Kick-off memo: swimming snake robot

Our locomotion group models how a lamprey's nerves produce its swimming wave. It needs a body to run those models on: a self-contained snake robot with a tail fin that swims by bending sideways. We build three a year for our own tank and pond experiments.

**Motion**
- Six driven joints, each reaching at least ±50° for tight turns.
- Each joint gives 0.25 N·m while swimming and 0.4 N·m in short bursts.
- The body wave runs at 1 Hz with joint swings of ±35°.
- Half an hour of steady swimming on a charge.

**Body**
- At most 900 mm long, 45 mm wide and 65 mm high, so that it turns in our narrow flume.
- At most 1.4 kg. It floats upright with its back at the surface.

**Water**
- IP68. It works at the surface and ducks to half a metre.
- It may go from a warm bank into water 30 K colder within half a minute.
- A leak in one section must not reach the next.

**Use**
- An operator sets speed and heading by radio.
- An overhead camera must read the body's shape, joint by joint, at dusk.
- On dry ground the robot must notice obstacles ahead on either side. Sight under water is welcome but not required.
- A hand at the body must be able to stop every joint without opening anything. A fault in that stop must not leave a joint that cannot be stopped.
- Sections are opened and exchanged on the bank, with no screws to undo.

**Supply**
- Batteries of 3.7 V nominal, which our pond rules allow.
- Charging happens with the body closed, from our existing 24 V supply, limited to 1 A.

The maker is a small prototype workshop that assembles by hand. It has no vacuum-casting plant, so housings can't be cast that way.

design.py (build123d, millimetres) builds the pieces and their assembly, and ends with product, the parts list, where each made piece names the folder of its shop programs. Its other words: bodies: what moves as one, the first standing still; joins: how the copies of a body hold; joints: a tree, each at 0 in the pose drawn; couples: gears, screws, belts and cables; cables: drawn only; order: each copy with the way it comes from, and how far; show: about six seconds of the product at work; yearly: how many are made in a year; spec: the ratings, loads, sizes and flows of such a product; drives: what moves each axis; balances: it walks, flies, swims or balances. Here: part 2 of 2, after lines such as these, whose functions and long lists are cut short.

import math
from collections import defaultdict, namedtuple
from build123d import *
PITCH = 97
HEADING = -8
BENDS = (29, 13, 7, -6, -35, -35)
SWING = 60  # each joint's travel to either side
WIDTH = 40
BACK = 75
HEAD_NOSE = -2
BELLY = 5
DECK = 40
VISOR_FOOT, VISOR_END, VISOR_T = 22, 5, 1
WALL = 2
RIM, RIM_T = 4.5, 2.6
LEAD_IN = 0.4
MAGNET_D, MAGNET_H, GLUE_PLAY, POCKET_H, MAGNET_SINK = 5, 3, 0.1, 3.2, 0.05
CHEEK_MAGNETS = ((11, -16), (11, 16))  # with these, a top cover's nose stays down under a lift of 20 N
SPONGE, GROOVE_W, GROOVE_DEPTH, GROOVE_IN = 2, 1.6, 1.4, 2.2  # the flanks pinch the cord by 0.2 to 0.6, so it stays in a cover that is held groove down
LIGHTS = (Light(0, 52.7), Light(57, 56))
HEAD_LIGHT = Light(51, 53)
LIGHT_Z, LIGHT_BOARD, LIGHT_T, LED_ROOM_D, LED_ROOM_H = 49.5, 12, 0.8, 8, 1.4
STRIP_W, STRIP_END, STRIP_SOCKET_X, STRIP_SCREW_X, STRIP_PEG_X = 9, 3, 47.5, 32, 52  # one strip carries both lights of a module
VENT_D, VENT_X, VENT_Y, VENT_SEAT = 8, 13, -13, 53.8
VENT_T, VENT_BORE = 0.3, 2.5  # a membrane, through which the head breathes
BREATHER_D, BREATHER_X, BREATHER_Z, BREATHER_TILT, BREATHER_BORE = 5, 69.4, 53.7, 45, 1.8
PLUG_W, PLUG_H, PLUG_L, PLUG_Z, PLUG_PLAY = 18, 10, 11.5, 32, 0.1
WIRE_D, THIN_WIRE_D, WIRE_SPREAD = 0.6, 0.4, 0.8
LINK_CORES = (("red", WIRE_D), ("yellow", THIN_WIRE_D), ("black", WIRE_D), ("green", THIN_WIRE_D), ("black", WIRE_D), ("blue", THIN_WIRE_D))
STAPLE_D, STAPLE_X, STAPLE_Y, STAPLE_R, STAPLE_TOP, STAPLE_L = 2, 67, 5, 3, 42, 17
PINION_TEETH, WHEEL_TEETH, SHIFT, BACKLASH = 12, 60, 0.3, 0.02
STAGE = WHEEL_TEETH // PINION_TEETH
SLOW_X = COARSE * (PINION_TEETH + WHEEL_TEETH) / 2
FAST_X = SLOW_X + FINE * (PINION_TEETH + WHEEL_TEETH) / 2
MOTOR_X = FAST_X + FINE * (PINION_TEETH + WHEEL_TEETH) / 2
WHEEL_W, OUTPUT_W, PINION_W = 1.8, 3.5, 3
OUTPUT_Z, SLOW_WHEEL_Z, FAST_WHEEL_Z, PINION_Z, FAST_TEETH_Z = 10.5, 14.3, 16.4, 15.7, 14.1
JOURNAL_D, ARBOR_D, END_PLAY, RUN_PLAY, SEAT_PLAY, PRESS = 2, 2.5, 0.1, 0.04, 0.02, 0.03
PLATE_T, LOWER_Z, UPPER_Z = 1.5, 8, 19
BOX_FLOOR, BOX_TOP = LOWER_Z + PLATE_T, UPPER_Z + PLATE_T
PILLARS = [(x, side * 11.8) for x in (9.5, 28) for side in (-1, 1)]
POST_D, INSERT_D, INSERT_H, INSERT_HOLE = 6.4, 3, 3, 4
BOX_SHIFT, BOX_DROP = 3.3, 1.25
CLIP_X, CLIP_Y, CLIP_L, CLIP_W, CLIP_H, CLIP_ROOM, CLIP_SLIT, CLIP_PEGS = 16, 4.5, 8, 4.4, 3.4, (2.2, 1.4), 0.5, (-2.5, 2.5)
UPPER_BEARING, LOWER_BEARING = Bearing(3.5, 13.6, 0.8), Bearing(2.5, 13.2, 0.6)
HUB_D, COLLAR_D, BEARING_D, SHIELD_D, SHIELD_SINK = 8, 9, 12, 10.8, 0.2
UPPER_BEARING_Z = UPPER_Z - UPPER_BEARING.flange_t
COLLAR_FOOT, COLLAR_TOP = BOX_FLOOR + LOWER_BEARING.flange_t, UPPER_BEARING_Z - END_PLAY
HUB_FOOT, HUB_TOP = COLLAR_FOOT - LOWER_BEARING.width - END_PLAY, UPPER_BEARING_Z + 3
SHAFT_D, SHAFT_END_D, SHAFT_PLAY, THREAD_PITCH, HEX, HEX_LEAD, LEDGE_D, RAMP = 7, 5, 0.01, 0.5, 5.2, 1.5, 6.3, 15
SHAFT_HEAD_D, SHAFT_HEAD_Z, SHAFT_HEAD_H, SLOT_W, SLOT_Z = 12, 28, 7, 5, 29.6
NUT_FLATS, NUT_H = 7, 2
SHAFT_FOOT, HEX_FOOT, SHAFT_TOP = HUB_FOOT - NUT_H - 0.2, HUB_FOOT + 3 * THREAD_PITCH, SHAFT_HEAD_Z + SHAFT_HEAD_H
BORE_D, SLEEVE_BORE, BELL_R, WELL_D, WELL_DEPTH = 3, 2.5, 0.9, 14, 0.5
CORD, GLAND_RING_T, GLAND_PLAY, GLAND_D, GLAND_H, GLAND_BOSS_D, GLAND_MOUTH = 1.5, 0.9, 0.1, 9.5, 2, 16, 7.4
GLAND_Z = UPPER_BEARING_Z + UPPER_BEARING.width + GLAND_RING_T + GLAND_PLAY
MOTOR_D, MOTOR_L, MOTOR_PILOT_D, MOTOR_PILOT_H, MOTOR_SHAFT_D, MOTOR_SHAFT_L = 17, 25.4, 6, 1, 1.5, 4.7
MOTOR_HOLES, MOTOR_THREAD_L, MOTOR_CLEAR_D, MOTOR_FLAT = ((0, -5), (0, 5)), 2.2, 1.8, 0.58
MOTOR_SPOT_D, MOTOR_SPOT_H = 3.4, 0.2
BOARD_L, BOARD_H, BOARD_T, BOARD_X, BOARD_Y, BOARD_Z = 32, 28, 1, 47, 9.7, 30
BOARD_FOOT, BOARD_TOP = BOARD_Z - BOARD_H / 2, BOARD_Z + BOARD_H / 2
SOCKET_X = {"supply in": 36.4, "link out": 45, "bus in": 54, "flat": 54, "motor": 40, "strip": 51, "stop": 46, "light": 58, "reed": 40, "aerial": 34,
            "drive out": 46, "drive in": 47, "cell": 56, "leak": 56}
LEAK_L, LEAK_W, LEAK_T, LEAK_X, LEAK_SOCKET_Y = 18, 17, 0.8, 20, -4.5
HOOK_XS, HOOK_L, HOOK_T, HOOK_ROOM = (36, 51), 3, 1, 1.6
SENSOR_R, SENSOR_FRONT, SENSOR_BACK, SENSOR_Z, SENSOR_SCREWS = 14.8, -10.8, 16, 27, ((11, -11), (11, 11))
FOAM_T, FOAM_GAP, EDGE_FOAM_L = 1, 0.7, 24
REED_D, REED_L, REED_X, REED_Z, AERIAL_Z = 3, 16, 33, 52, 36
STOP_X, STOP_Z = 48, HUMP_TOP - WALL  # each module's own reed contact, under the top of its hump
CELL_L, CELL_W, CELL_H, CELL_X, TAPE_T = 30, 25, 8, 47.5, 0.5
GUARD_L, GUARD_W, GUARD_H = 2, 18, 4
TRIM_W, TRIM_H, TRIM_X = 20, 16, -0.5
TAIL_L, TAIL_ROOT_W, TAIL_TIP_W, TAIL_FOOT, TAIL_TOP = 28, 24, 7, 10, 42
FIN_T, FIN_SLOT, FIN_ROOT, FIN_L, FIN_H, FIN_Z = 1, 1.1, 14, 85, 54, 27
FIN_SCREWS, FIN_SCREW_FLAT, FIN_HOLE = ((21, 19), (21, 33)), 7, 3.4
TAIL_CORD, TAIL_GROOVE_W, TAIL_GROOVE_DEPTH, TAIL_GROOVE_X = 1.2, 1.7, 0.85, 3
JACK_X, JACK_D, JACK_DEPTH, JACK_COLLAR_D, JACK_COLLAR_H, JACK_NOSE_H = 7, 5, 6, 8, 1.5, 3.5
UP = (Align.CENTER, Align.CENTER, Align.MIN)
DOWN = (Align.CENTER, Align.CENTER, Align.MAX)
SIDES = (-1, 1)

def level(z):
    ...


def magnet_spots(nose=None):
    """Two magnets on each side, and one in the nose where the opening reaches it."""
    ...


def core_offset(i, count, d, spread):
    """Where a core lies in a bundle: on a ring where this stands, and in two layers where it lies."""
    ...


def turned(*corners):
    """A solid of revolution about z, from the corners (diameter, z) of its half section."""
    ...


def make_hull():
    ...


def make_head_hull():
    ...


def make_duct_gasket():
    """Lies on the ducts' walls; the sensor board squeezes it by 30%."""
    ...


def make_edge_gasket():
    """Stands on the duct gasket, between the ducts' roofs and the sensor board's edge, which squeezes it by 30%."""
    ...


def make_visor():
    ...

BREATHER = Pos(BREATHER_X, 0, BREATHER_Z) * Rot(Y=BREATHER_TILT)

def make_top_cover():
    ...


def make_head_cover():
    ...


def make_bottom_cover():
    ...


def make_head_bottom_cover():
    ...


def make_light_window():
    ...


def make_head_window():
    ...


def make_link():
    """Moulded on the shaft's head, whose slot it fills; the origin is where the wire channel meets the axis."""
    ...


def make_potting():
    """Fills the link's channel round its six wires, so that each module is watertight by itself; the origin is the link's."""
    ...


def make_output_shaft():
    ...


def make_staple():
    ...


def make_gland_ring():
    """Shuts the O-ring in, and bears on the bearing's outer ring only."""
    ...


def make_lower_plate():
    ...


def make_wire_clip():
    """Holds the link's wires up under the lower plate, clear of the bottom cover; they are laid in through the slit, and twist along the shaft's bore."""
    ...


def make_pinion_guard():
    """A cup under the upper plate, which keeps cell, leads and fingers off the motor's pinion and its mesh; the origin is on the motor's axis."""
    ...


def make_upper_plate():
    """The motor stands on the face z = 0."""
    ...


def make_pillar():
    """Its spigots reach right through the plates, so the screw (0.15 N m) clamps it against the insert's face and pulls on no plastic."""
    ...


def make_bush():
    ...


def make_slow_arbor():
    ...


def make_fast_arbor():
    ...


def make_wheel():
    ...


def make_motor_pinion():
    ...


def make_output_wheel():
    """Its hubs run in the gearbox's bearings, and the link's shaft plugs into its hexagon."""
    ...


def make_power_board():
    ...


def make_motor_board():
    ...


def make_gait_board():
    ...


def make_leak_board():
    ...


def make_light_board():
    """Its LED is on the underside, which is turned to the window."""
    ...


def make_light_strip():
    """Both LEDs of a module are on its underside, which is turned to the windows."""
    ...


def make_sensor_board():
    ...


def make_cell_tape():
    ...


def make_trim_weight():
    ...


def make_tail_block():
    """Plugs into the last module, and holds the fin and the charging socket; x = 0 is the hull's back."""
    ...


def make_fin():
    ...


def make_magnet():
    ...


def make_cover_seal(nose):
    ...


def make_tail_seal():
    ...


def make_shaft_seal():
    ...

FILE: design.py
def make_wire_sleeve():
    """Keeps the wires off the shaft's bore, and lets them out over a bell mouth."""
    wall, throat, top = (BORE_D - RUN_PLAY - SLEEVE_BORE) / 2, SHAFT_FOOT + 0.5, SLOT_Z + LEAD_IN
    with BuildPart() as sleeve:
        with BuildSketch(Plane.XZ):
            with Locations((SLEEVE_BORE / 2 + BELL_R, throat)):
                Circle(BELL_R)
                Circle(BELL_R - wall, mode=Mode.SUBTRACT)
                Rectangle(BELL_R, BELL_R, align=(Align.MAX, Align.MAX), mode=Mode.INTERSECT)
            with Locations((SLEEVE_BORE / 2, throat)):
                Rectangle(wall, top - throat, align=(Align.MIN, Align.MIN))
        revolve(axis=Axis.Z)
    return sleeve.part


def make_inner_ring(size):
    return turned((HUB_D, 0), (HUB_D + 1.2, 0), (HUB_D + 1.2, size.width), (HUB_D, size.width))


def make_outer_ring(size):
    """With its balls; the flange stands on z = 0."""
    inside, (width, flange_d, flange_t) = HUB_D + 1.3, size
    return turned((SHIELD_D, 0), (flange_d, 0), (flange_d, flange_t), (BEARING_D, flange_t), (BEARING_D, width - 0.15), (BEARING_D - 0.3, width), (SHIELD_D, width),
                  (SHIELD_D, width - SHIELD_SINK), (inside, width - SHIELD_SINK), (inside, SHIELD_SINK), (SHIELD_D, SHIELD_SINK))


def coil(gap=0):
    """The ironless winding: a bell that turns round the magnet."""
    outer, inner, foot, top = MOTOR_D - 2.6 + 2 * gap, MOTOR_D - 4.6 - 2 * gap, 3.5 - gap, MOTOR_L - 6 + gap
    return turned((0, top), (outer, top), (outer, foot), (inner, foot), (inner, top - 1.5 - 2 * gap), (0, top - 1.5 - 2 * gap))


def make_motor():
    with BuildPart() as motor:
        Cylinder(MOTOR_D / 2, MOTOR_L, align=UP)
        chamfer(motor.edges().filter_by(GeomType.CIRCLE), 0.3)
        Cylinder(MOTOR_PILOT_D / 2, MOTOR_PILOT_H, align=DOWN)
        with Locations((0, 0, -MOTOR_PILOT_H)):
            Cylinder((MOTOR_SHAFT_D + RUN_PLAY) / 2, MOTOR_L - WALL, align=UP, mode=Mode.SUBTRACT)
        add(coil(0.3), mode=Mode.SUBTRACT)
        with Locations(*MOTOR_HOLES):
            Cylinder(0.8, MOTOR_THREAD_L, align=UP, mode=Mode.SUBTRACT)
    return motor.part


def make_rotor():
    top = MOTOR_L - WALL - MOTOR_PILOT_H - END_PLAY
    with BuildPart() as rotor:
        add(turned((0, -MOTOR_SHAFT_L), (MOTOR_SHAFT_D - 0.4, -MOTOR_SHAFT_L), (MOTOR_SHAFT_D, 0.2 - MOTOR_SHAFT_L), (MOTOR_SHAFT_D, top), (0, top)))
        add(coil())
        with Locations((MOTOR_FLAT, 0, PINION_Z + PINION_W - BOX_TOP)):
            Box(MOTOR_SHAFT_D, MOTOR_SHAFT_D, MOTOR_SHAFT_L, align=(Align.MIN, Align.CENTER, Align.MAX), mode=Mode.SUBTRACT)
    return rotor.part


def make_screw(d, length, head_d, head_h):
    """A pan or button head screw."""
    with BuildPart() as screw:
        Cylinder(head_d / 2, head_h, align=UP)
        fillet(screw.edges().sort_by(Axis.Z)[-1], head_h / 2)
        Cylinder(d / 2, length, align=DOWN)
        chamfer(screw.edges().sort_by(Axis.Z)[0], d / 8)
        with BuildSketch(level(head_h)):
            Rectangle(head_d / 2, d / 4)
            Rectangle(d / 4, head_d / 2)
        extrude(amount=-head_h / 2, mode=Mode.SUBTRACT)
    return screw.part


def make_nut(d, flats, height, collar=0):
    with BuildPart() as nut:
        with BuildSketch():
            RegularPolygon(flats / 2, 6, major_radius=False)
        extrude(amount=height)
        add(turned((0, 0), (flats - 0.1, 0), (1.2 * flats, 0.06 * flats), (1.2 * flats, height - 0.06 * flats), (flats - 0.1, height), (0, height)), mode=Mode.INTERSECT)
        if collar:
            Cylinder(flats / 2 - 0.15, height + collar, align=UP)
        Cylinder(d / 2, height + collar, align=UP, mode=Mode.SUBTRACT)
    return nut.part


def make_insert():
    return turned((2, 0), (INSERT_D, 0), (INSERT_D, -INSERT_H), (2, -INSERT_H))


def make_cell():
    with BuildPart() as cell:
        Box(CELL_L, CELL_W, CELL_H, align=UP)
        fillet(cell.edges().filter_by(Axis.X), WALL)
        with Locations(((CELL_L + GUARD_L) / 2, 0, CELL_H / 2)):
            Box(GUARD_L, GUARD_W, GUARD_H)
    return cell.part


def make_vent(d):
    with BuildPart() as vent:
        Cylinder(d / 2, VENT_T, align=UP)
    return vent.part


def make_reed():
    with BuildPart() as reed:
        Box(REED_D, REED_L, REED_D, align=DOWN)
        chamfer(reed.edges().filter_by(Axis.Y).group_by(Axis.Z)[0], 0.5)
    return reed.part


def make_jack():
    nose = JACK_COLLAR_H + JACK_NOSE_H
    return turned((0, -JACK_DEPTH), (JACK_D, -JACK_DEPTH), (JACK_D, 0), (JACK_COLLAR_D, 0), (JACK_COLLAR_D, JACK_COLLAR_H), (JACK_D, JACK_COLLAR_H), (JACK_D, nose),
                  (JACK_D - 1.6, nose), (JACK_D - 1.6, JACK_COLLAR_H), (0, JACK_COLLAR_H))


def make_jack_cap():
    with BuildPart() as cap:
        Cylinder(JACK_COLLAR_D / 2, JACK_NOSE_H + WALL, align=UP)
        fillet(cap.edges().sort_by(Axis.Z)[-1], 1)
        Cylinder(JACK_D / 2, JACK_NOSE_H + 0.6, align=UP, mode=Mode.SUBTRACT)
    return cap.part


# ---------------------------------------------------------------- where the pieces sit

LINKS = range(len(BENDS) + 1)
MODULES = LINKS[1:]
LAST = LINKS[-1]
FRAMES = [Rot(Z=HEADING)]
for bend in BENDS:
    FRAMES.append(FRAMES[-1] * Pos(X=PITCH) * Rot(Z=bend))

ARBORS = {"slow arbor": SLOW_X, "fast arbor": FAST_X, "rotor": MOTOR_X}
FLIP = Rot(X=180)

Seat = namedtuple("Seat", "copy link body where place")
SEATS = defaultdict(list)


def body_of(k):
    return f"module {k}" if k else "head"


def seat(name, k, *places, body=None, where=""):
    """Gives a piece its places in link k's frame."""
    for place in places:
        SEATS[name].append(Seat(f"{name}-{len(SEATS[name]) + 1}", k, body or body_of(k), where, FRAMES[k] * place))


def named(name, k, where=None):
    return [s.copy for s in SEATS[name] if s.link == k and where in (None, s.where)]


def one(name, k):
    return named(name, k)[0]


def copies(name, piece):
    return [s.place * piece for s in SEATS[name]]


def own(name, k):
    """The head has its own hull, covers and seals."""
    return name if k else {"Hull": "Head hull", "Top cover": "Head cover", "Bottom cover": "Head bottom cover",
                           "Top seal": "Head seal", "Bottom seal": "Head seal", "Motor board": "Gait board"}[name]


def magnets_of(k, where):
    return named("Magnet", k, where) + named("Cheek magnet", k, where)


def windows_of(k):
    return named("Light window", k) + named("Head window", k) + named("Vent", k)


def seat_housing(k):
    nose, top_nose = (0, None) if k else (HEAD_NOSE, HEAD_NOSE)
    for name in ("Hull", "Top cover", "Bottom cover"):
        seat(own(name, k), k, Pos())
    seat(own("Top seal", k), k, Pos(Z=DECK + GROOVE_DEPTH / 2), where="top")
    seat(own("Bottom seal", k), k, Pos(Z=BELLY - GROOVE_DEPTH / 2), where="bottom")
    under = -MAGNET_H - MAGNET_SINK
    for where, z in (("bottom", BELLY + under), ("belly", BELLY + MAGNET_SINK)):
        seat("Magnet", k, *[Pos(x, y, z) for x, y in magnet_spots(nose)], where=where)
    for where, z in (("deck", DECK + under), ("top", DECK + MAGNET_SINK)):
        seat("Magnet", k, *[Pos(x, y, z) for x, y in magnet_spots(top_nose)], where=where)
        seat("Cheek magnet", k, *[Pos(x, y, z) for x, y in CHEEK_MAGNETS if k], where=where)
    if k:
        seat("Light window", k, *[Pos(light.x, 0, light.seat) for light in LIGHTS])
        seat("Breather", k, BREATHER)
        seat("Reed contact", k, Pos(STOP_X, 0, STOP_Z))
        seat("Light strip", k, Pos(Z=LIGHT_Z) * FLIP)
        seat("Strip screw", k, Pos(STRIP_SCREW_X, 0, LIGHT_Z - LIGHT_T) * FLIP)
    seat("Power board", k, Pos(BOARD_X, BOARD_Y, BOARD_Z) * Rot(Z=180) * Rot(X=90))
    seat(own("Motor board", k), k, Pos(BOARD_X, -BOARD_Y, BOARD_Z) * Rot(X=90))
    seat("Leak board", k, Pos(LEAK_X, 0, WALL))
    seat("Cell tape", k, Pos(CELL_X, 0, WALL))
    seat("Cell", k, Pos(CELL_X, 0, WALL + TAPE_T))
    seat("Staple", k, Pos(STAPLE_X, 0, STAPLE_TOP))


def seat_joint(k):
    # the link, the shaft and what it carries stand still with the module ahead
    ahead, back = body_of(k - 1), Rot(Z=-BENDS[k - 1])
    seat("Link", k, back * Pos(Z=PLUG_Z), body=ahead)
    seat("Potting", k, back * Pos(Z=PLUG_Z), body=ahead)
    seat("Output shaft", k, back, body=ahead)
    seat("Wire sleeve", k, back, body=ahead)
    seat("Output wheel", k, back, body=ahead)
    seat("Shaft nut", k, back * Pos(Z=HUB_FOOT - NUT_H), body=ahead)
    for name, place in (("Upper bearing", Pos(Z=UPPER_BEARING_Z)), ("Lower bearing", Pos(Z=COLLAR_FOOT) * FLIP)):
        seat(f"{name} inner ring", k, place, body=ahead)
        seat(f"{name} outer ring", k, place)
    seat("Gland ring", k, Pos(Z=UPPER_BEARING_Z + UPPER_BEARING.width))
    seat("Shaft seal", k, Pos(Z=GLAND_Z + GLAND_H / 2))
    seat("Upper plate", k, Pos(Z=BOX_TOP) * FLIP)
    seat("Lower plate", k, Pos(Z=LOWER_Z))
    seat("Wire clip", k, Pos(CLIP_X, CLIP_Y, LOWER_Z))
    for x, y in PILLARS:
        seat("Pillar", k, Pos(x, y, BOX_FLOOR))
        seat("Gearbox screw", k, Pos(x, y, LOWER_Z) * FLIP)
        seat("Insert", k, Pos(x, y, BOX_TOP) * FLIP)
    for x in (SLOW_X, FAST_X):
        seat("Bush", k, Pos(x, 0, UPPER_Z) * FLIP, where="upper")
        seat("Bush", k, Pos(x, 0, BOX_FLOOR), where="lower")
    seat("Motor", k, Pos(MOTOR_X, 0, BOX_TOP))
    seat("Motor screw", k, *[Pos(MOTOR_X + x, y, UPPER_Z + MOTOR_SPOT_H) * FLIP for x, y in MOTOR_HOLES])
    seat("Pinion guard", k, Pos(MOTOR_X, 0, UPPER_Z))
    # each pinion shows a gap to the tooth of its wheel
    angle, turned_to = -BENDS[k - 1], {}
    for name, x in ARBORS.items():
        angle = (180 / PINION_TEETH - STAGE * angle) % 360
        turned_to[name] = Pos(X=x) * Rot(Z=angle)
    seat("Slow arbor", k, turned_to["slow arbor"], body=f"slow arbor {k}")
    seat("Wheel", k, turned_to["slow arbor"] * Pos(Z=SLOW_WHEEL_Z + WHEEL_W) * FLIP, body=f"slow arbor {k}", where="slow")
    seat("Fast arbor", k, turned_to["fast arbor"], body=f"fast arbor {k}")
    seat("Wheel", k, turned_to["fast arbor"] * Pos(Z=FAST_WHEEL_Z + WHEEL_W) * FLIP, body=f"fast arbor {k}", where="fast")
    seat("Rotor", k, turned_to["rotor"] * Pos(Z=BOX_TOP), body=f"rotor {k}")
    seat("Motor pinion", k, turned_to["rotor"] * Pos(Z=PINION_Z), body=f"rotor {k}")


def seat_ends():
    seat("Visor", 0, Pos(Z=VISOR_FOOT))
    seat("Vent", 0, Pos(VENT_X, VENT_Y, VENT_SEAT))
    seat("Head window", 0, Pos(HEAD_LIGHT.x, 0, HEAD_LIGHT.seat))
    seat("Light board", 0, Pos(HEAD_LIGHT.x, 0, LIGHT_Z) * Rot(Z=180) * FLIP)
    seat("Duct gasket", 0, Pos(Z=SENSOR_Z - FOAM_GAP))
    seat("Edge gasket", 0, Pos(SENSOR_FRONT - FOAM_GAP, 0, SENSOR_Z) * Plane.YZ.location)
    seat("Sensor board", 0, Pos(Z=SENSOR_Z))
    seat("Sensor screw", 0, *[Pos(x, y, SENSOR_Z + BOARD_T) for x, y in SENSOR_SCREWS])
    seat("Reed contact", 0, Pos(REED_X, 0, REED_Z))
    seat("Trim weight", 0, Pos(TRIM_X, 0, WALL))
    tail = Pos(X=BACK)
    seat("Tail block", LAST, tail)
    seat("Tail seal", LAST, tail * Pos(-TAIL_GROOVE_X, 0, PLUG_Z))
    seat("Fin", LAST, tail * Pos(Y=FIN_T / 2) * Rot(X=90))
    for x, z in FIN_SCREWS:
        seat("Fin screw", LAST, tail * Pos(x, -FIN_SCREW_FLAT / 2, z) * Rot(X=90))
        seat("Fin nut", LAST, tail * Pos(x, FIN_SCREW_FLAT / 2, z) * Rot(X=-90))
    seat("Charging socket", LAST, tail * Pos(JACK_X, 0, TAIL_TOP))
    seat("Socket cap", LAST, tail * Pos(JACK_X, 0, TAIL_TOP + JACK_COLLAR_H))


for link in LINKS:
    seat_housing(link)
for link in MODULES:
    seat_joint(link)
seat_ends()


if __name__ == "__main__":
    assembly = Compound(children=[
        *copies("Head hull", make_head_hull()),  # Head hull
        *copies("Head cover", make_head_cover()),  # Head cover
        *copies("Head bottom cover", make_head_bottom_cover()),  # Head bottom cover
        *copies("Head seal", make_cover_seal(HEAD_NOSE)),  # Head seal
        *copies("Visor", make_visor()),  # Visor
        *copies("Head window", make_head_window()),  # Head window
        *copies("Vent", make_vent(VENT_D)),  # Vent
        *copies("Duct gasket", make_duct_gasket()),  # Duct gasket
        *copies("Edge gasket", make_edge_gasket()),  # Edge gasket
        *copies("Gait board", make_gait_board()),  # Gait board
        *copies("Sensor board", make_sensor_board()),  # Sensor board
        *copies("Sensor screw", make_screw(2.2, 6.5, 4.2, 1.8)),  # Sensor screw
        *copies("Reed contact", make_reed()),  # Reed contact
        *copies("Trim weight", make_trim_weight()),  # Trim weight
        *copies("Hull", make_hull()),  # Hull
        *copies("Top cover", make_top_cover()),  # Top cover
        *copies("Bottom cover", make_bottom_cover()),  # Bottom cover
        *copies("Top seal", make_cover_seal(None)),  # Top seal
        *copies("Bottom seal", make_cover_seal(0)),  # Bottom seal
        *copies("Magnet", make_magnet()),  # Magnet
        *copies("Cheek magnet", make_magnet()),  # Cheek magnet
        *copies("Light window", make_light_window()),  # Light window
        *copies("Breather", make_vent(BREATHER_D)),  # Breather
        *copies("Link", make_link()),  # Link
        *copies("Potting", make_potting()),  # Potting
        *copies("Staple", make_staple()),  # Staple
        *copies("Output shaft", make_output_shaft()),  # Output shaft
        *copies("Wire sleeve", make_wire_sleeve()),  # Wire sleeve
        *copies("Output wheel", make_output_wheel()),  # Output wheel
        *copies("Shaft nut", make_nut(SHAFT_END_D, NUT_FLATS, NUT_H)),  # Shaft nut
        *copies("Shaft seal", make_shaft_seal()),  # Shaft seal
        *copies("Gland ring", make_gland_ring()),  # Gland ring
        *copies("Upper bearing inner ring", make_inner_ring(UPPER_BEARING)),  # Upper bearing inner ring
        *copies("Upper bearing outer ring", make_outer_ring(UPPER_BEARING)),  # Upper bearing outer ring
        *copies("Lower bearing inner ring", make_inner_ring(LOWER_BEARING)),  # Lower bearing inner ring
        *copies("Lower bearing outer ring", make_outer_ring(LOWER_BEARING)),  # Lower bearing outer ring
        *copies("Upper plate", make_upper_plate()),  # Upper plate
        *copies("Lower plate", make_lower_plate()),  # Lower plate
        *copies("Wire clip", make_wire_clip()),  # Wire clip
        *copies("Pillar", make_pillar()),  # Pillar
        *copies("Gearbox screw", make_screw(2, 16, 4, 1.6)),  # Gearbox screw
        *copies("Insert", make_insert()),  # Insert
        *copies("Bush", make_bush()),  # Bush
        *copies("Slow arbor", make_slow_arbor()),  # Slow arbor
        *copies("Fast arbor", make_fast_arbor()),  # Fast arbor
        *copies("Wheel", make_wheel()),  # Wheel
        *copies("Motor pinion", make_motor_pinion()),  # Motor pinion
        *copies("Motor", make_motor()),  # Motor
        *copies("Rotor", make_rotor()),  # Rotor
        *copies("Motor screw", make_screw(1.6, 3, 3.2, 1.3)),  # Motor screw
        *copies("Pinion guard", make_pinion_guard()),  # Pinion guard
        *copies("Power board", make_power_board()),  # Power board
        *copies("Motor board", make_motor_board()),  # Motor board
        *copies("Leak board", make_leak_board()),  # Leak board
        *copies("Light board", make_light_board()),  # Light board
        *copies("Light strip", make_light_strip()),  # Light strip
        *copies("Strip screw", make_screw(2.2, 6.5, 4.2, 1.8)),  # Strip screw
        *copies("Cell", make_cell()),  # Cell
        *copies("Cell tape", make_cell_tape()),  # Cell tape
        *copies("Tail block", make_tail_block()),  # Tail block
        *copies("Tail seal", make_tail_seal()),  # Tail seal
        *copies("Fin", make_fin()),  # Fin
        *copies("Fin screw", make_screw(3, 12, 5.6, 2.4)),  # Fin screw
        *copies("Fin nut", make_nut(3, 5.5, 2.4, 1.6)),  # Fin nut
        *copies("Charging socket", make_jack()),  # Charging socket
        *copies("Socket cap", make_jack_cap()),  # Socket cap
    ])


# ---------------------------------------------------------------- the product

def point(k, x, y, z):
    return [round(v, 3) for v in (FRAMES[k] * Pos(x, y, z)).position]


def heading(k, x, y, z):
    return [round(v, 5) for v in Vector(x, y, z).rotate(Axis.Z, HEADING + sum(BENDS[:k]))]


def bodies():
    members = {body_of(k): [] for k in LINKS}
    for seats in SEATS.values():
        for s in seats:
            members.setdefault(s.body, []).append(s.copy)
    return members


def each(names, other, how):
    return [[name, other, how] for name in names]


def housing_joins(k):
    hull, top, bottom = (one(own(name, k), k) for name in ("Hull", "Top cover", "Bottom cover"))
    closing = zip(magnets_of(k, "belly") + magnets_of(k, "deck"), magnets_of(k, "bottom") + magnets_of(k, "top"))
    return [*each(magnets_of(k, "belly") + magnets_of(k, "deck"), hull, "glue"),
            *each(magnets_of(k, "top") + windows_of(k) + named("Breather", k) + named("Light board", k) + named("Reed contact", k), top, "glue"),  # the membranes stick by themselves
            *each(magnets_of(k, "bottom") + named("Leak board", k) + named("Cell tape", k) + named("Trim weight", k), bottom, "glue"),
            *[[a, b, "magnet"] for a, b in closing],
            *each(named("Visor", k) + named("Duct gasket", k) + named("Edge gasket", k), hull, "glue"),  # the foam sticks by itself
            [one("Cell", k), one("Cell tape", k), "glue"],  # the tape sticks by itself on both faces, and peels off
            *each(named("Link", k + 1), one("Staple", k), "press")]


def joint_joins(k):
    # The shaft's nut, the gearbox screws and the motor screws also get a weak threadlocker
    return [[one("Link", k), one("Output shaft", k), "overmould"], [one("Wire sleeve", k), one("Output shaft", k), "glue"], [one("Potting", k), one("Link", k), "glue"],
            *each(named("Insert", k), one("Hull", k), "press"),  # knurled, and melted in
            *each(named("Pillar", k) + named("Bush", k, "upper") + named("Upper bearing outer ring", k) + named("Pinion guard", k), one("Upper plate", k), "glue"),
            *each(named("Bush", k, "lower") + named("Lower bearing outer ring", k) + named("Wire clip", k), one("Lower plate", k), "glue"),
            *each(named("Pillar", k), one("Lower plate", k), "glue"),  # a weak retaining compound keeps the gearbox whole on the bench, until the screws' heads shut the plate in
            *each(named("Wheel", k, "slow"), one("Slow arbor", k), "press"),
            *each(named("Wheel", k, "fast"), one("Fast arbor", k), "press"),
            [one("Motor pinion", k), one("Rotor", k), "glue"]]


def hinges(k):
    bend = BENDS[k - 1]
    return [{"name": f"joint {k}", "type": "hinge", "on": body_of(k - 1), "moves": body_of(k), "at": point(k, 0, 0, UPPER_Z), "axis": [0, 0, 1], "range": [-SWING - bend, SWING - bend]},
            *[{"name": f"{name} {k}", "type": "hinge", "on": body_of(k), "moves": f"{name} {k}", "at": point(k, x, 0, UPPER_Z), "axis": [0, 0, 1]} for name, x in ARBORS.items()]]


def meshes(k):
    return [{"follows": f"slow arbor {k}", "drive": f"joint {k}", "ratio": STAGE, "between": [one("Slow arbor", k), one("Output wheel", k)]},
            {"follows": f"fast arbor {k}", "drive": f"slow arbor {k}", "ratio": -STAGE, "between": [one("Fast arbor", k), *named("Wheel", k, "slow")]},
            {"follows": f"rotor {k}", "drive": f"fast arbor {k}", "ratio": -STAGE, "between": [one("Motor pinion", k), *named("Wheel", k, "fast")]}]


def from_above(names, travel=20):
    return {"put": names, "from": [0, 0, 1], "travel": travel}


def from_below(names, travel=20):
    return {"put": names, "from": [0, 0, -1], "travel": travel}


def from_side(names, k, x, y, travel):
    return {"put": names, "from": heading(k, x, y, 0), "travel": travel}


def group(name, *steps):
    return {"group": name, "steps": list(steps)}


def bearing(name, k):
    return [one(f"{name} inner ring", k), one(f"{name} outer ring", k)]


def gearbox_steps(k):
    return [
        group(f"motor {k}", {"put": [one("Motor", k), one("Rotor", k)]}, from_below(named("Motor pinion", k), 8)),
        group(f"fast gears {k}", {"put": named("Fast arbor", k)}, from_above(named("Wheel", k, "fast"), 8)),
        group(f"slow gears {k}", {"put": named("Slow arbor", k)}, from_above(named("Wheel", k, "slow"), 8)),
        group(f"lower plate {k}", {"put": named("Lower plate", k)}, from_above(named("Bush", k, "lower")), from_above(bearing("Lower bearing", k)), from_below(named("Wire clip", k))),
        group(f"gearbox {k}", {"put": named("Upper plate", k)}, from_below(named("Bush", k, "upper")), from_below(bearing("Upper bearing", k)), from_below(named("Pillar", k)),
              from_above([f"@motor {k}"]), from_below(named("Motor screw", k)), from_below([f"@fast gears {k}"]), from_below([f"@slow gears {k}"]),
              from_below(named("Pinion guard", k)), from_below(named("Output wheel", k)), from_below([f"@lower plate {k}"])),
        # the link is not pushed on, but moulded round the shaft's head
        group(f"link {k}", {"put": named("Output shaft", k)}, from_above(named("Link", k)), from_below(named("Wire sleeve", k), 30), {"put": named("Potting", k), "in_place": "poured"})]


def cover_steps(k):
    if k:
        # the light strip slides in through the hatch on a slant, is swung onto its peg, and is screwed there
        slant = 11
        swung = {"turn": {"at": point(k, LIGHTS[0].x - STRIP_END, 0, LIGHT_Z), "axis": heading(k, 0, 1, 0), "angle": slant},
                 "path": [[0, 0, -0.5], heading(k, *Vector(WIDTH * 0.6, 0).rotate(Axis.Y, slant)), [0, 0, -15]]}
        inside = [from_below(named("Reed contact", k)), {"put": named("Light strip", k), **swung}, from_below(named("Strip screw", k)),
                  {"put": named("Breather", k), "from": heading(k, *Vector(RISE).rotate(Axis.Y, BREATHER_TILT)), "travel": 10}]
    else:
        inside = [from_below(named("Reed contact", k)), from_below(named("Light board", k))]
    return [
        group(f"top {k}", {"put": named(own("Top cover", k), k)}, from_below(magnets_of(k, "top")), from_above(windows_of(k)), *inside,
              from_below(named(own("Top seal", k), k, "top"))),
        group(f"bottom {k}", {"put": named(own("Bottom cover", k), k)}, from_above(magnets_of(k, "bottom")), from_above(named("Cell tape", k) + named("Leak board", k) + named("Trim weight", k)),
              from_above(named("Cell", k)), from_above(named(own("Bottom seal", k), k, "bottom")))]


def link_steps(k):
    """Builds link k aside, with top and belly still open; a module lies belly up until its gearbox is screwed in."""
    if k:
        inside = [from_below(named("Insert", k), 25), from_below(named("Shaft seal", k), 25), from_below(named("Gland ring", k), 25),
                  {"put": [f"@gearbox {k}"], "path": [[0, 0, -BOX_DROP], heading(k, BOX_SHIFT, 0, 0), [0, 0, -50]]},
                  from_below(named("Gearbox screw", k), 25), from_above([f"@link {k}"], 45), from_below(named("Shaft nut", k))]
    else:
        # the gaskets go in under the nose's magnet from behind
        inside = [from_side(named("Visor", k), k, -1, 0, 35),
                  *[{"put": named(name, k), "path": [[0, 0, FOAM_T], heading(k, WALL, 0, 0), [0, 0, 25]]} for name in ("Duct gasket", "Edge gasket")],
                  from_above(named("Sensor board", k), 25), from_above(named("Sensor screw", k), 25)]
    return [*(gearbox_steps(k) if k else []), *cover_steps(k),
            group(body_of(k), {"put": named(own("Hull", k), k)}, from_below(magnets_of(k, "belly")), from_above(magnets_of(k, "deck")), *inside,
                  from_above(named("Power board", k) + named(own("Motor board", k), k), 35))]


def order():
    # Left out: a link's two narrow plugs drop through hull, wheel and nut ahead of its shaft, and each lead is plugged in while its cover lies beside the hull
    steps = [step for k in LINKS for step in link_steps(k)]
    steps.append(group("tail", {"put": named("Tail block", LAST)}, from_side(named("Tail seal", LAST), LAST, -1, 0, 15), from_above(named("Charging socket", LAST)),
                       from_above(named("Socket cap", LAST)), from_side(named("Fin", LAST), LAST, 1, 0, 20),
                       from_side(named("Fin screw", LAST), LAST, 0, -1, 20), from_side(named("Fin nut", LAST), LAST, 0, 1, 15)))
    steps.append({"put": ["@head"]})
    for k in LINKS:
        steps += [from_side([f"@{body_of(k + 1)}" if k < LAST else "@tail"], k, 1, 0, 25), from_above(named("Staple", k), 25), from_above([f"@top {k}"], 25)]
    # The bellies are closed last: the top covers' keepers then hold the boards against the plugs of cell and leak board
    steps += [from_below([f"@bottom {k}"], 25) for k in LINKS]
    return steps


def swim(cycles=3, beats=8, sway=42, lag=55):
    """A wave that runs from head to tail and grows on its way"""
    show = [{"light": True, "seconds": 0.3}]
    for beat in range(cycles * beats + 1):
        phase = 360 * beat / beats
        ways = [0] + [sway * (0.4 + 0.6 * k / LAST) * math.sin(math.radians(phase - lag * k)) for k in MODULES]
        show.append({"move": {f"joint {k}": round(ways[k] - ways[k - 1] - BENDS[k - 1]) for k in MODULES}, "seconds": 0.22 if beat else 0.7, "steady": bool(beat)})
    return show


SIGNAL_D, POWER_D, POWER_PITCH, PLUG_HEIGHT = 0.5, 0.9, 1.5, 1.5
THREE_WAY = ("red", "white", "black")
OUTER_Y, INNER_Y = BOARD_Y + BOARD_T + PLUG_HEIGHT, BOARD_Y - 1
RISE, FALL, AFT, FORE = (0, 0, 1), (0, 0, -1), (1, 0, 0), (-1, 0, 0)


def cable(d, colour, *runs, offset=(0, 0, 0)):
    """runs: (link, stations); a station is a point and the cable's direction there."""
    return {"d": d, "finish": f"{colour} plastic",
            "through": [[body_of(k), point(k, *(Vector(at) + offset)), heading(k, *Vector(way).normalized())] for k, stations in runs for at, way in stations]}


def bundle(d, colours, spread, *runs):
    """Cores laid round each other."""
    return [cable(d, colour, *runs, offset=core_offset(i, len(colours), d, spread)) for i, colour in enumerate(colours)]


def ribbon(d, colours, pitch, *runs):
    """Cores side by side along x."""
    return [cable(d, colour, *runs, offset=(pitch * (i - (len(colours) - 1) / 2), 0, 0)) for i, colour in enumerate(colours)]


def to_plug():
    """From the power board's upper socket to the link's channel."""
    x = SOCKET_X["link out"]
    return [((x, OUTER_Y, BOARD_TOP), RISE), ((x + 1, 8.5, 48.3), (0.3, -1, 0)), ((x + 3, 4.5, 44), FALL), ((x + 4, 3.5, 38), (0.2, -0.2, -1)),
            ((x + 10, 0, PLUG_Z), AFT), ((BACK - PLUG_L, 0, PLUG_Z), AFT)]

def link_wires(k):
    """Six wires through the link and the hollow shaft, out of its bell mouth and through the clip. They end in two unlike plugs of three ways, one behind the other:
    Hirose DF52 (4.2 x 1.4) for the supply and JST SUR (3.6 x 1.4) for the bus, which both pass the nut's bore of 4.46.
    They rise between the power board and the wall, and are pushed down into its upper edge, above the deck."""
    low, clip_z = WALL + 0.5, LOWER_Z - CLIP_H / 2
    through = [((PITCH - 2, 0, PLUG_Z), AFT), ((PITCH, 0, PLUG_Z - 2), FALL), ((PITCH, 0, SHAFT_FOOT + 1), FALL)]
    under = [((3.5, 0.5, low), (1, 0.3, 0)), ((CLIP_X - CLIP_L / 2 - 1, CLIP_Y, clip_z), AFT), ((CLIP_X + CLIP_L / 2 + 1, CLIP_Y, clip_z), AFT), ((27, CLIP_Y, 5.3), AFT),
             ((30.8, CLIP_Y, 9), RISE), ((34, 7.5, 12.4), (0.7, 0.7, 0.1))]

    def plug(d):
        x, way = (SOCKET_X["supply in"], -1) if d == WIRE_D else (SOCKET_X["bus in"], 1)
        lane_x, lane_y, y = x - 4.3 * way, WIDTH / 2 - RIM - 1.3, BOARD_Y + BOARD_T + 1
        return [((lane_x - 2.5, lane_y - 2.5, BOARD_FOOT - 3), (1, 0.6, 0.2)), ((lane_x, lane_y, BOARD_FOOT + 1), RISE), ((lane_x, lane_y, BOARD_TOP + 2), RISE),
                (((lane_x + x) / 2, (lane_y + y) / 2, BOARD_TOP + 4.2), (x - lane_x, y - lane_y, 0)), ((x, y, BOARD_TOP + 2), FALL), ((x, y, BOARD_TOP), FALL)]

    return [cable(d, colour, (k - 1, to_plug() + through), (k, under + plug(d)), offset=core_offset(i, len(LINK_CORES), WIRE_D, WIRE_SPREAD)) for i, (colour, d) in enumerate(LINK_CORES)]


def strip_lead(k):
    """With a loop behind the motor, so that the top cover can be laid beside the hull before it is unplugged; it is too short to reach a gear."""
    x, y, z = SOCKET_X["strip"], -6.3, LIGHT_Z - LIGHT_T - PLUG_HEIGHT
    way = [((x, -OUTER_Y, BOARD_TOP), RISE), ((x, (y - OUTER_Y) / 2, z), (0, 1, 0)), *hanging_loop(x, y, -1, PLUG_Z - 3),
           ((STRIP_SOCKET_X - 1, y - 0.5, z - 2), (0.4, 0, 1)), ((STRIP_SOCKET_X, -STRIP_W / 2, z), (0, 1, 0))]
    return bundle(SIGNAL_D, THREE_WAY, 0.35, (k, way))


def hanging_loop(x, y, way, foot=BOARD_FOOT + 4):
    """Hangs between the two boards, so that the top cover can be laid beside the hull."""
    bend = 3
    return [((x, y, BOARD_TOP - 2), FALL), ((x, y, foot), FALL), ((x + way * bend, y, foot - bend), (way, 0, 0)), ((x + 2 * way * bend, y, foot), RISE), ((x + 2 * way * bend, y, BOARD_TOP - 2), RISE)]


def stop_lead(k):
    """To the module's own reed contact, with a loop between the motor board and the wall, so that the top cover can be laid beside the hull."""
    x, y, lane_y = SOCKET_X["stop"], -OUTER_Y, RIM + 1.3 - WIDTH / 2
    lane_x = x - 4.3
    way = [((x, y, BOARD_TOP), RISE), ((x, y, BOARD_TOP + 2), RISE), (((lane_x + x) / 2, (lane_y + y) / 2, BOARD_TOP + 4.2), (lane_x - x, lane_y - y, 0)),
           ((lane_x, lane_y, BOARD_TOP + 2), FALL), *hanging_loop(lane_x, lane_y, 1, PLUG_Z - 3),
           ((STOP_X, -10.5, 49.8), (0, 1, 0.3)), ((STOP_X, -6.5, STOP_Z - REED_D), RISE)]
    return bundle(SIGNAL_D, ("blue", "red"), 0.35, (k, way))


def head_leads():
    """To the light and to the reed contact, both in the cover."""
    light, reed, z = SOCKET_X["light"], SOCKET_X["reed"], LIGHT_Z - LIGHT_T - PLUG_HEIGHT
    to_light = [((light, -OUTER_Y, BOARD_TOP), RISE), ((light - 4, -OUTER_Y, 47.8), FORE), ((light - 10, -9, 47), (-0.6, 1, -0.3)), *hanging_loop(47, -2, -1),
                ((HEAD_LIGHT.x - LIGHT_BOARD / 2, 0, z), AFT)]
    to_reed = [((reed, 0.5 - INNER_Y, BOARD_TOP), RISE), ((reed, -5, BOARD_TOP + 2.5), (0, 1, 0)), ((reed - 1.5, -1, BOARD_TOP + 0.5), (-0.3, 0.6, -1)), *hanging_loop(37.5, 1.5, -1),
               ((REED_X, 3, REED_Z - REED_D), RISE)]
    return [*bundle(SIGNAL_D, THREE_WAY, 0.35, (0, to_light)), *bundle(SIGNAL_D, ("blue", "red"), 0.35, (0, to_reed))]


def cell_leads(k):
    """With a loop in the rear bay, so that the bottom cover can be laid aside before it is unplugged."""
    end, z, bend, under = CELL_X + CELL_L / 2 + GUARD_L, WALL + TAPE_T + CELL_H / 2, 3.5, BOARD_FOOT - 3.5

    def way(y, x):
        return [((end, y, z), AFT), ((end + bend, y, z + bend), RISE), ((end + bend, y, 20), RISE), ((end, y, 20 + bend), FORE), ((end - bend, y, 20), FALL),
                ((end - bend, y, under + 4.5), FALL), ((x + 2, y + 4.5, under), (-0.6, 0.8, 0)), ((x, INNER_Y - bend, under), (0, 1, 0)), ((x, INNER_Y, BOARD_FOOT), RISE)]

    return [cable(POWER_D, colour, (k, way(i - 3, SOCKET_X["cell"] + POWER_PITCH * i))) for i, colour in ((-1, "red"), (0, "yellow"), (1, "black"))]


def leak_lead(k):
    """Under the hooks beside the cell, and then in a loop, for the same reason."""
    x, y, side, low = SOCKET_X["leak"], BOARD_Y - PLUG_HEIGHT, -14.2, WALL + HOOK_ROOM / 2
    way = [((LEAK_X + LEAK_L / 2 - 2, LEAK_SOCKET_Y, WALL + LEAK_T + PLUG_HEIGHT), AFT), ((30.5, -8.5, 3.6), (0, -1, 0)), ((32, -12.7, low), (0.7, -0.7, 0)),
           *[((hook, side, low), AFT) for hook in HOOK_XS], ((HOOK_XS[-1] + HOOK_L / 2, side, low), AFT), ((54.8, side, low + 2.4), RISE), ((54.8, side, 19), RISE),
           ((52.3, side, 21.5), FORE), ((49.8, side, 19), FALL), ((52.5, side + 1.5, 13.3), (1, 0.8, 0)), ((x, -y, BOARD_FOOT), RISE)]
    return bundle(SIGNAL_D, THREE_WAY, 0.35, (k, way))


def inner_cables(k):
    flat = SOCKET_X["flat"]
    over = [((flat, INNER_Y, BOARD_TOP), RISE), ((flat, INNER_Y - 2, BOARD_TOP + 2), (0, -1, 0)), ((flat, 2 - INNER_Y, BOARD_TOP + 2), (0, -1, 0)), ((flat, -INNER_Y, BOARD_TOP), FALL)]
    return [*ribbon(0.3, ["white"] * 8, 0.5, (k, over)), *cell_leads(k), *leak_lead(k),  # one flat cable of eight ways, drawn as its cores
            *([*strip_lead(k), *stop_lead(k)] if k else head_leads())]


def motor_leads(k):
    """From the power board under both boards to the bridge, and from there to the motor and its encoder."""
    x, top = SOCKET_X["motor"], BOX_TOP + MOTOR_L

    def under(side, sag):
        # the two sockets face each other, so the pair crosses over to join pin 1 to pin 1
        start, end, z = SOCKET_X["drive out"] + side * POWER_PITCH / 2, SOCKET_X["drive in"] - side * POWER_PITCH / 2, BOARD_FOOT - sag
        return [((start, INNER_Y, BOARD_FOOT), FALL), ((start, INNER_Y - sag, z), (0, -1, 0)), ((end, sag - INNER_Y, z), (0, -1, 0)), ((end, -INNER_Y, BOARD_FOOT), RISE)]

    return [cable(POWER_D, "red", (k, under(-1, 3.4))), cable(POWER_D, "black", (k, under(1, 4.4))),
            *ribbon(0.8, ["grey"] * 6, 0.8, (k, [((x, -5, top), RISE), ((x, -8.3, top + 3.3), (0, -1, 0)), ((x, 0.5 - OUTER_Y, top), FALL), ((x, 0.5 - OUTER_Y, BOARD_TOP), FALL)]))]


def end_cables():
    sensor, aerial = SOCKET_X["motor"], SOCKET_X["aerial"]
    sensor_z, jack = SENSOR_Z + BOARD_T + PLUG_HEIGHT, BACK + JACK_X
    return [*bundle(SIGNAL_D, ["grey"] * 6, 0.6, (0, [((sensor, -OUTER_Y, BOARD_TOP), RISE), ((sensor - 2, -8, 47.5), (-0.4, 1, 0)), ((33, -3, 43), (-0.3, 0.2, -1)), ((24, 0, sensor_z + 1), (-1, 0, -0.3)), ((SENSOR_BACK, 0, sensor_z), FORE)])),
            cable(0.8, "white", (0, [((aerial, -BOARD_Y, AERIAL_Z), (0, 1, 0)), ((aerial - 2, 2, BOARD_TOP), (-0.4, 0.6, 0.7)), ((20, 12, 50), FORE), ((HEAD_NOSE, 12, 49), FORE), ((-14, 0, 47.5), (0, -1, 0))])),
            *[cable(WIRE_D, colour, (LAST, to_plug() + [((jack - 3, 0, PLUG_Z), AFT), ((jack, 0, TAIL_TOP - JACK_DEPTH), RISE)]), offset=(0, side * WIRE_D, 0)) for side, colour in zip(SIDES, ("red", "black"))]]


def made(material, finish):
    return {"material": material, "finish": finish}


def bought(name, finish, grams=None, **more):
    return {"bought": name, "finish": finish, **({"grams": grams} if grams else {}), **more}


def thread(male, d, pitch, z0, z1, x=0, y=0):
    return {"male": male, "d": d, "pitch": pitch, "from": [x, y, z0], "to": [x, y, z1]}


BLACK, YELLOW, GREEN_LIGHT = "#101012 paint", "#d4c030 paint", "#35e57d plastic"
MOTOR = "coreless DC motor 1724 3 V 2.83 W with 512-pulse encoder, shaft 4.7 long with a flat"
MADE = {
    "Head hull": {**made("PA12", YELLOW), "inside": "matt black paint"}, "Head cover": made("PA12", BLACK), "Head bottom cover": made("PA12", BLACK),
    "Hull": made("PA12", YELLOW), "Top cover": made("PA12", BLACK), "Bottom cover": made("PA12", BLACK), "Tail block": made("PA12", BLACK),
    "Visor": made("acrylic", "#2c3640 plastic"), "Fin": made("PET", "clear"),
    "Light window": made("acrylic", GREEN_LIGHT), "Head window": made("acrylic", GREEN_LIGHT),  # clear, and green only while lit
    "Link": made("rubber", "#5a3214 rubber"),
    "Staple": made("stainless steel 304", "stainless steel"),
    "Output shaft": {**made("brass C360", "brass"), "threads": [thread(True, SHAFT_END_D, THREAD_PITCH, SHAFT_FOOT, HUB_FOOT + THREAD_PITCH)]},
    "Output wheel": made("alloy steel 42CrMo4", "blackened steel"), "Wheel": made("alloy steel 42CrMo4", "blackened steel"),  # cut as sold, at 30 HRC
    "Pillar": made("brass C360", "brass"), "Trim weight": made("brass C360", "brass"),
    "Slow arbor": made("stainless steel 420", "stainless steel"), "Fast arbor": made("stainless steel 420", "stainless steel"), "Motor pinion": made("stainless steel 420", "stainless steel"),
    "Bush": made("phosphor bronze", "bronze"), "Gland ring": made("acetal (POM)", "white plastic"),
    "Upper plate": made("phenolic laminate", "#9aa860 plastic"), "Lower plate": made("phenolic laminate", "#9aa860 plastic"),
    "Cell tape": made("foam", "grey foam"), "Duct gasket": made("foam", "black foam"), "Edge gasket": made("foam", "black foam"),
    "Wire clip": made("PA12", "white plastic"), "Pinion guard": made("PA12", "white plastic"), "Sensor board": made("FR4", "black plastic"),
    **{name: made("FR4", "green plastic") for name in ("Power board", "Motor board", "Gait board", "Leak board", "Light board", "Light strip")},
}
BOUGHT = {
    "Motor": bought(MOTOR, "steel", 23, threads=[thread(False, 1.6, 0.35, 0, MOTOR_THREAD_L, x, y) for x, y in MOTOR_HOLES]),
    "Rotor": bought(MOTOR, "copper", 4),
    "Cell": bought("Li-ion cell 802530 3.7 V 600 mAh 5C with protection, thermistor and keyed plug", "aluminium", 12.5),
    "Magnet": bought("disc magnet 5 x 3, N52, nickel-plated", "nickel", 0.44),
    "Cheek magnet": bought("disc magnet 5 x 3, N52, epoxy-coated for use under water", "black plastic", 0.44),
    "Potting": bought("two-part polyurethane potting compound, soft", "#5a3214 rubber", 0.15, material="rubber"),
    "Shaft seal": {"bought": "ORING 7x1.5", "material": "rubber NBR"},  # drawn at its free size; the gland squeezes it onto the shaft by 16%
    **{name: bought(f"closed-cell silicone sponge cord 2 mm +-0.2, soft (25 kPa), spliced to a ring {length} mm round", "#c8502c foam", material="foam")
       for name, length in (("Top seal", 173), ("Bottom seal", 227), ("Head seal", 231))},  # 2% shorter than their grooves
    "Tail seal": bought("O-ring 13 x 1.2, NBR", "black rubber", material="rubber NBR"),
    "Upper bearing inner ring": bought("flanged ball bearing MF128ZZ 8 x 12 x 3.5, stainless", "stainless steel", 0.4),
    "Upper bearing outer ring": bought("flanged ball bearing MF128ZZ 8 x 12 x 3.5, stainless", "stainless steel", 0.75),
    "Lower bearing inner ring": bought("flanged ball bearing MF128 8 x 12 x 2.5, stainless", "stainless steel", 0.3),
    "Lower bearing outer ring": bought("flanged ball bearing MF128 8 x 12 x 2.5, stainless", "stainless steel", 0.55),
    "Shaft nut": bought("panel nut M5 x 0.5, 7 across flats, 2 high, stainless", "stainless steel", 0.35, threads=[thread(False, SHAFT_END_D, THREAD_PITCH, 0, NUT_H)]),
    "Insert": {"bought": "INSERT M2x3"},
    "Gearbox screw": {"bought": "ISO7045 M2x16"}, "Motor screw": {"bought": "ISO7045 M1.6x3"}, "Sensor screw": {"bought": "TAPPING 2.2x6.5"}, "Strip screw": {"bought": "TAPPING 2.2x6.5"},
    "Fin screw": bought("ISO7045 M3x12", "stainless steel"), "Fin nut": bought("ISO10511 M3", "stainless steel"),
    "Wire sleeve": bought("nylon tube 3 x 2.5, one end flared", "white plastic", material="PA12"),
    "Vent": bought("self-adhesive ePTFE vent disc 8 mm, IP68", "white plastic", 0.02),
    "Breather": bought("self-adhesive ePTFE vent disc 5 mm, black, IP68, 100 ml/min at 7 kPa", "#101012 plastic", 0.01),
    "Reed contact": bought("latching (bistable) reed contact in a moulded case, 1 form E, 0.5 A", "black plastic", 0.3),
    # a front-mounting socket, whose mounting thread is drawn plain and potted in with epoxy
    "Charging socket": bought("M5 panel socket, 3 poles, 60 V 1 A, IP68", "nickel", 1.5, threads=[thread(True, JACK_D, 0.5, JACK_COLLAR_H, JACK_COLLAR_H + JACK_NOSE_H)]),
    "Socket cap": bought("M5 sealing cap, IP68", "black plastic", 0.3, threads=[thread(False, JACK_D, 0.5, 0, JACK_NOSE_H + 0.6)]),
}

product = {
    "name": "Swimming snake robot",
    "yearly": 3,
    "pieces": {**{name: {"folder": name.lower().replace(" ", "_"), **piece} for name, piece in MADE.items()}, **BOUGHT},
    "bodies": bodies(),
    "joins": [*[join for k in LINKS for join in housing_joins(k)], *[join for k in MODULES for join in joint_joins(k)], ["Charging socket-1", "Tail block-1", "glue"]],
    "joints": [hinge for k in MODULES for hinge in hinges(k)],
    "couples": [mesh for k in MODULES for mesh in meshes(k)],
    # Through 125:1 at 60%, the motor's 4.2 mN m at 1.2 A give the rated torque and its 6.9 mN m at the controller's limit of 2 A, for one second in ten, the peak; its 8200 rpm give the idle speed.
    "drives": [{"joint": f"joint {k}", "by": [one("Motor", k), one("Rotor", k)], "rated": 0.32, "peak": 0.5, "speed": 390, "brake": False} for k in MODULES],
    "balances": True,  # it swims, with a draught of 48 and a metacentric height of 2.5
    # Rails, in every link (the head has no bridge):
    #   VEXT 24 V 1 A    from a supply limited to 1 A, by the tail's socket and the link wires (red, with two black returns), to each power board's diode and fuse
    #   4.6 V 2 A        from the power board's step-down converter, to its charger (0.3 A) and changeover diode
    #   VBAT 3.7 V 2 A   from the link's own cell (red, black, and yellow for its thermistor), through the other diode and the red and black pair, to the bridge and its zener
    #   5 V 0.2 A        from the power board's step-up converter, by the flat cable, to controllers, CAN, encoder and lights; the gait board makes 3.3 V of it.
    #                    The converter runs down to 0.7 V, so it holds when 2 A pull the motor's rail to 2.5 V.
    # Motor and encoder: the motor board's bridge and quadrature input, by the grey six-way lead. There are no brakes.
    #   The encoder is the joint's only sensor: after each start the drives stay off until the operator has laid the body straight and sent "zero" by radio.
    # Lights: one data pin, by a three-way lead. Leak board: an input of the motor or gait board, by a three-way lead.
    # Distance sensors: the gait board, by the head's grey six-way lead; they serve on land, and reach a few centimetres in water. CAN: the yellow and green link wires.
    #   On each motor board and on the gait board, a TVS array at the flat cable's socket guards both CAN lines.
    # Stop and off switch: a magnet's one pole, held to the head, closes the latching reed contact (blue and red pair) and its other pole opens it; it stays as it was left.
    #   Closed, it feeds the blue enable wire from the head's cell. Open, unplugged or behind a broken wire, each power board's pull-down shuts its converter,
    #   which cuts the 5 V off (under 1 uA), and pull-down resistors turn every bridge off.
    #   Each module has such a contact too, by a blue and red pair from its motor board. Closed, it feeds 5 V to the bridge's enable input;
    #   open or unplugged, a pull-down resistor there turns this bridge off, even while the enable wire is live.
    "cables": [*[wire for k in MODULES for wire in (*link_wires(k), *motor_leads(k))], *[lead for k in LINKS for lead in inner_cables(k)], *end_cables()],
    "order": order(),
    "show": swim(),
    # The run time is for swimming without a pause; with rests a charge lasts one to two hours.
    # IP68 is what the brief asks for and isn't reached yet: the sealing is meant for the surface and for ducking to half a metre
    "spec": {"grams": 1220, "volts": 3.7, "run_hours": 0.5, "ip": 68},
}
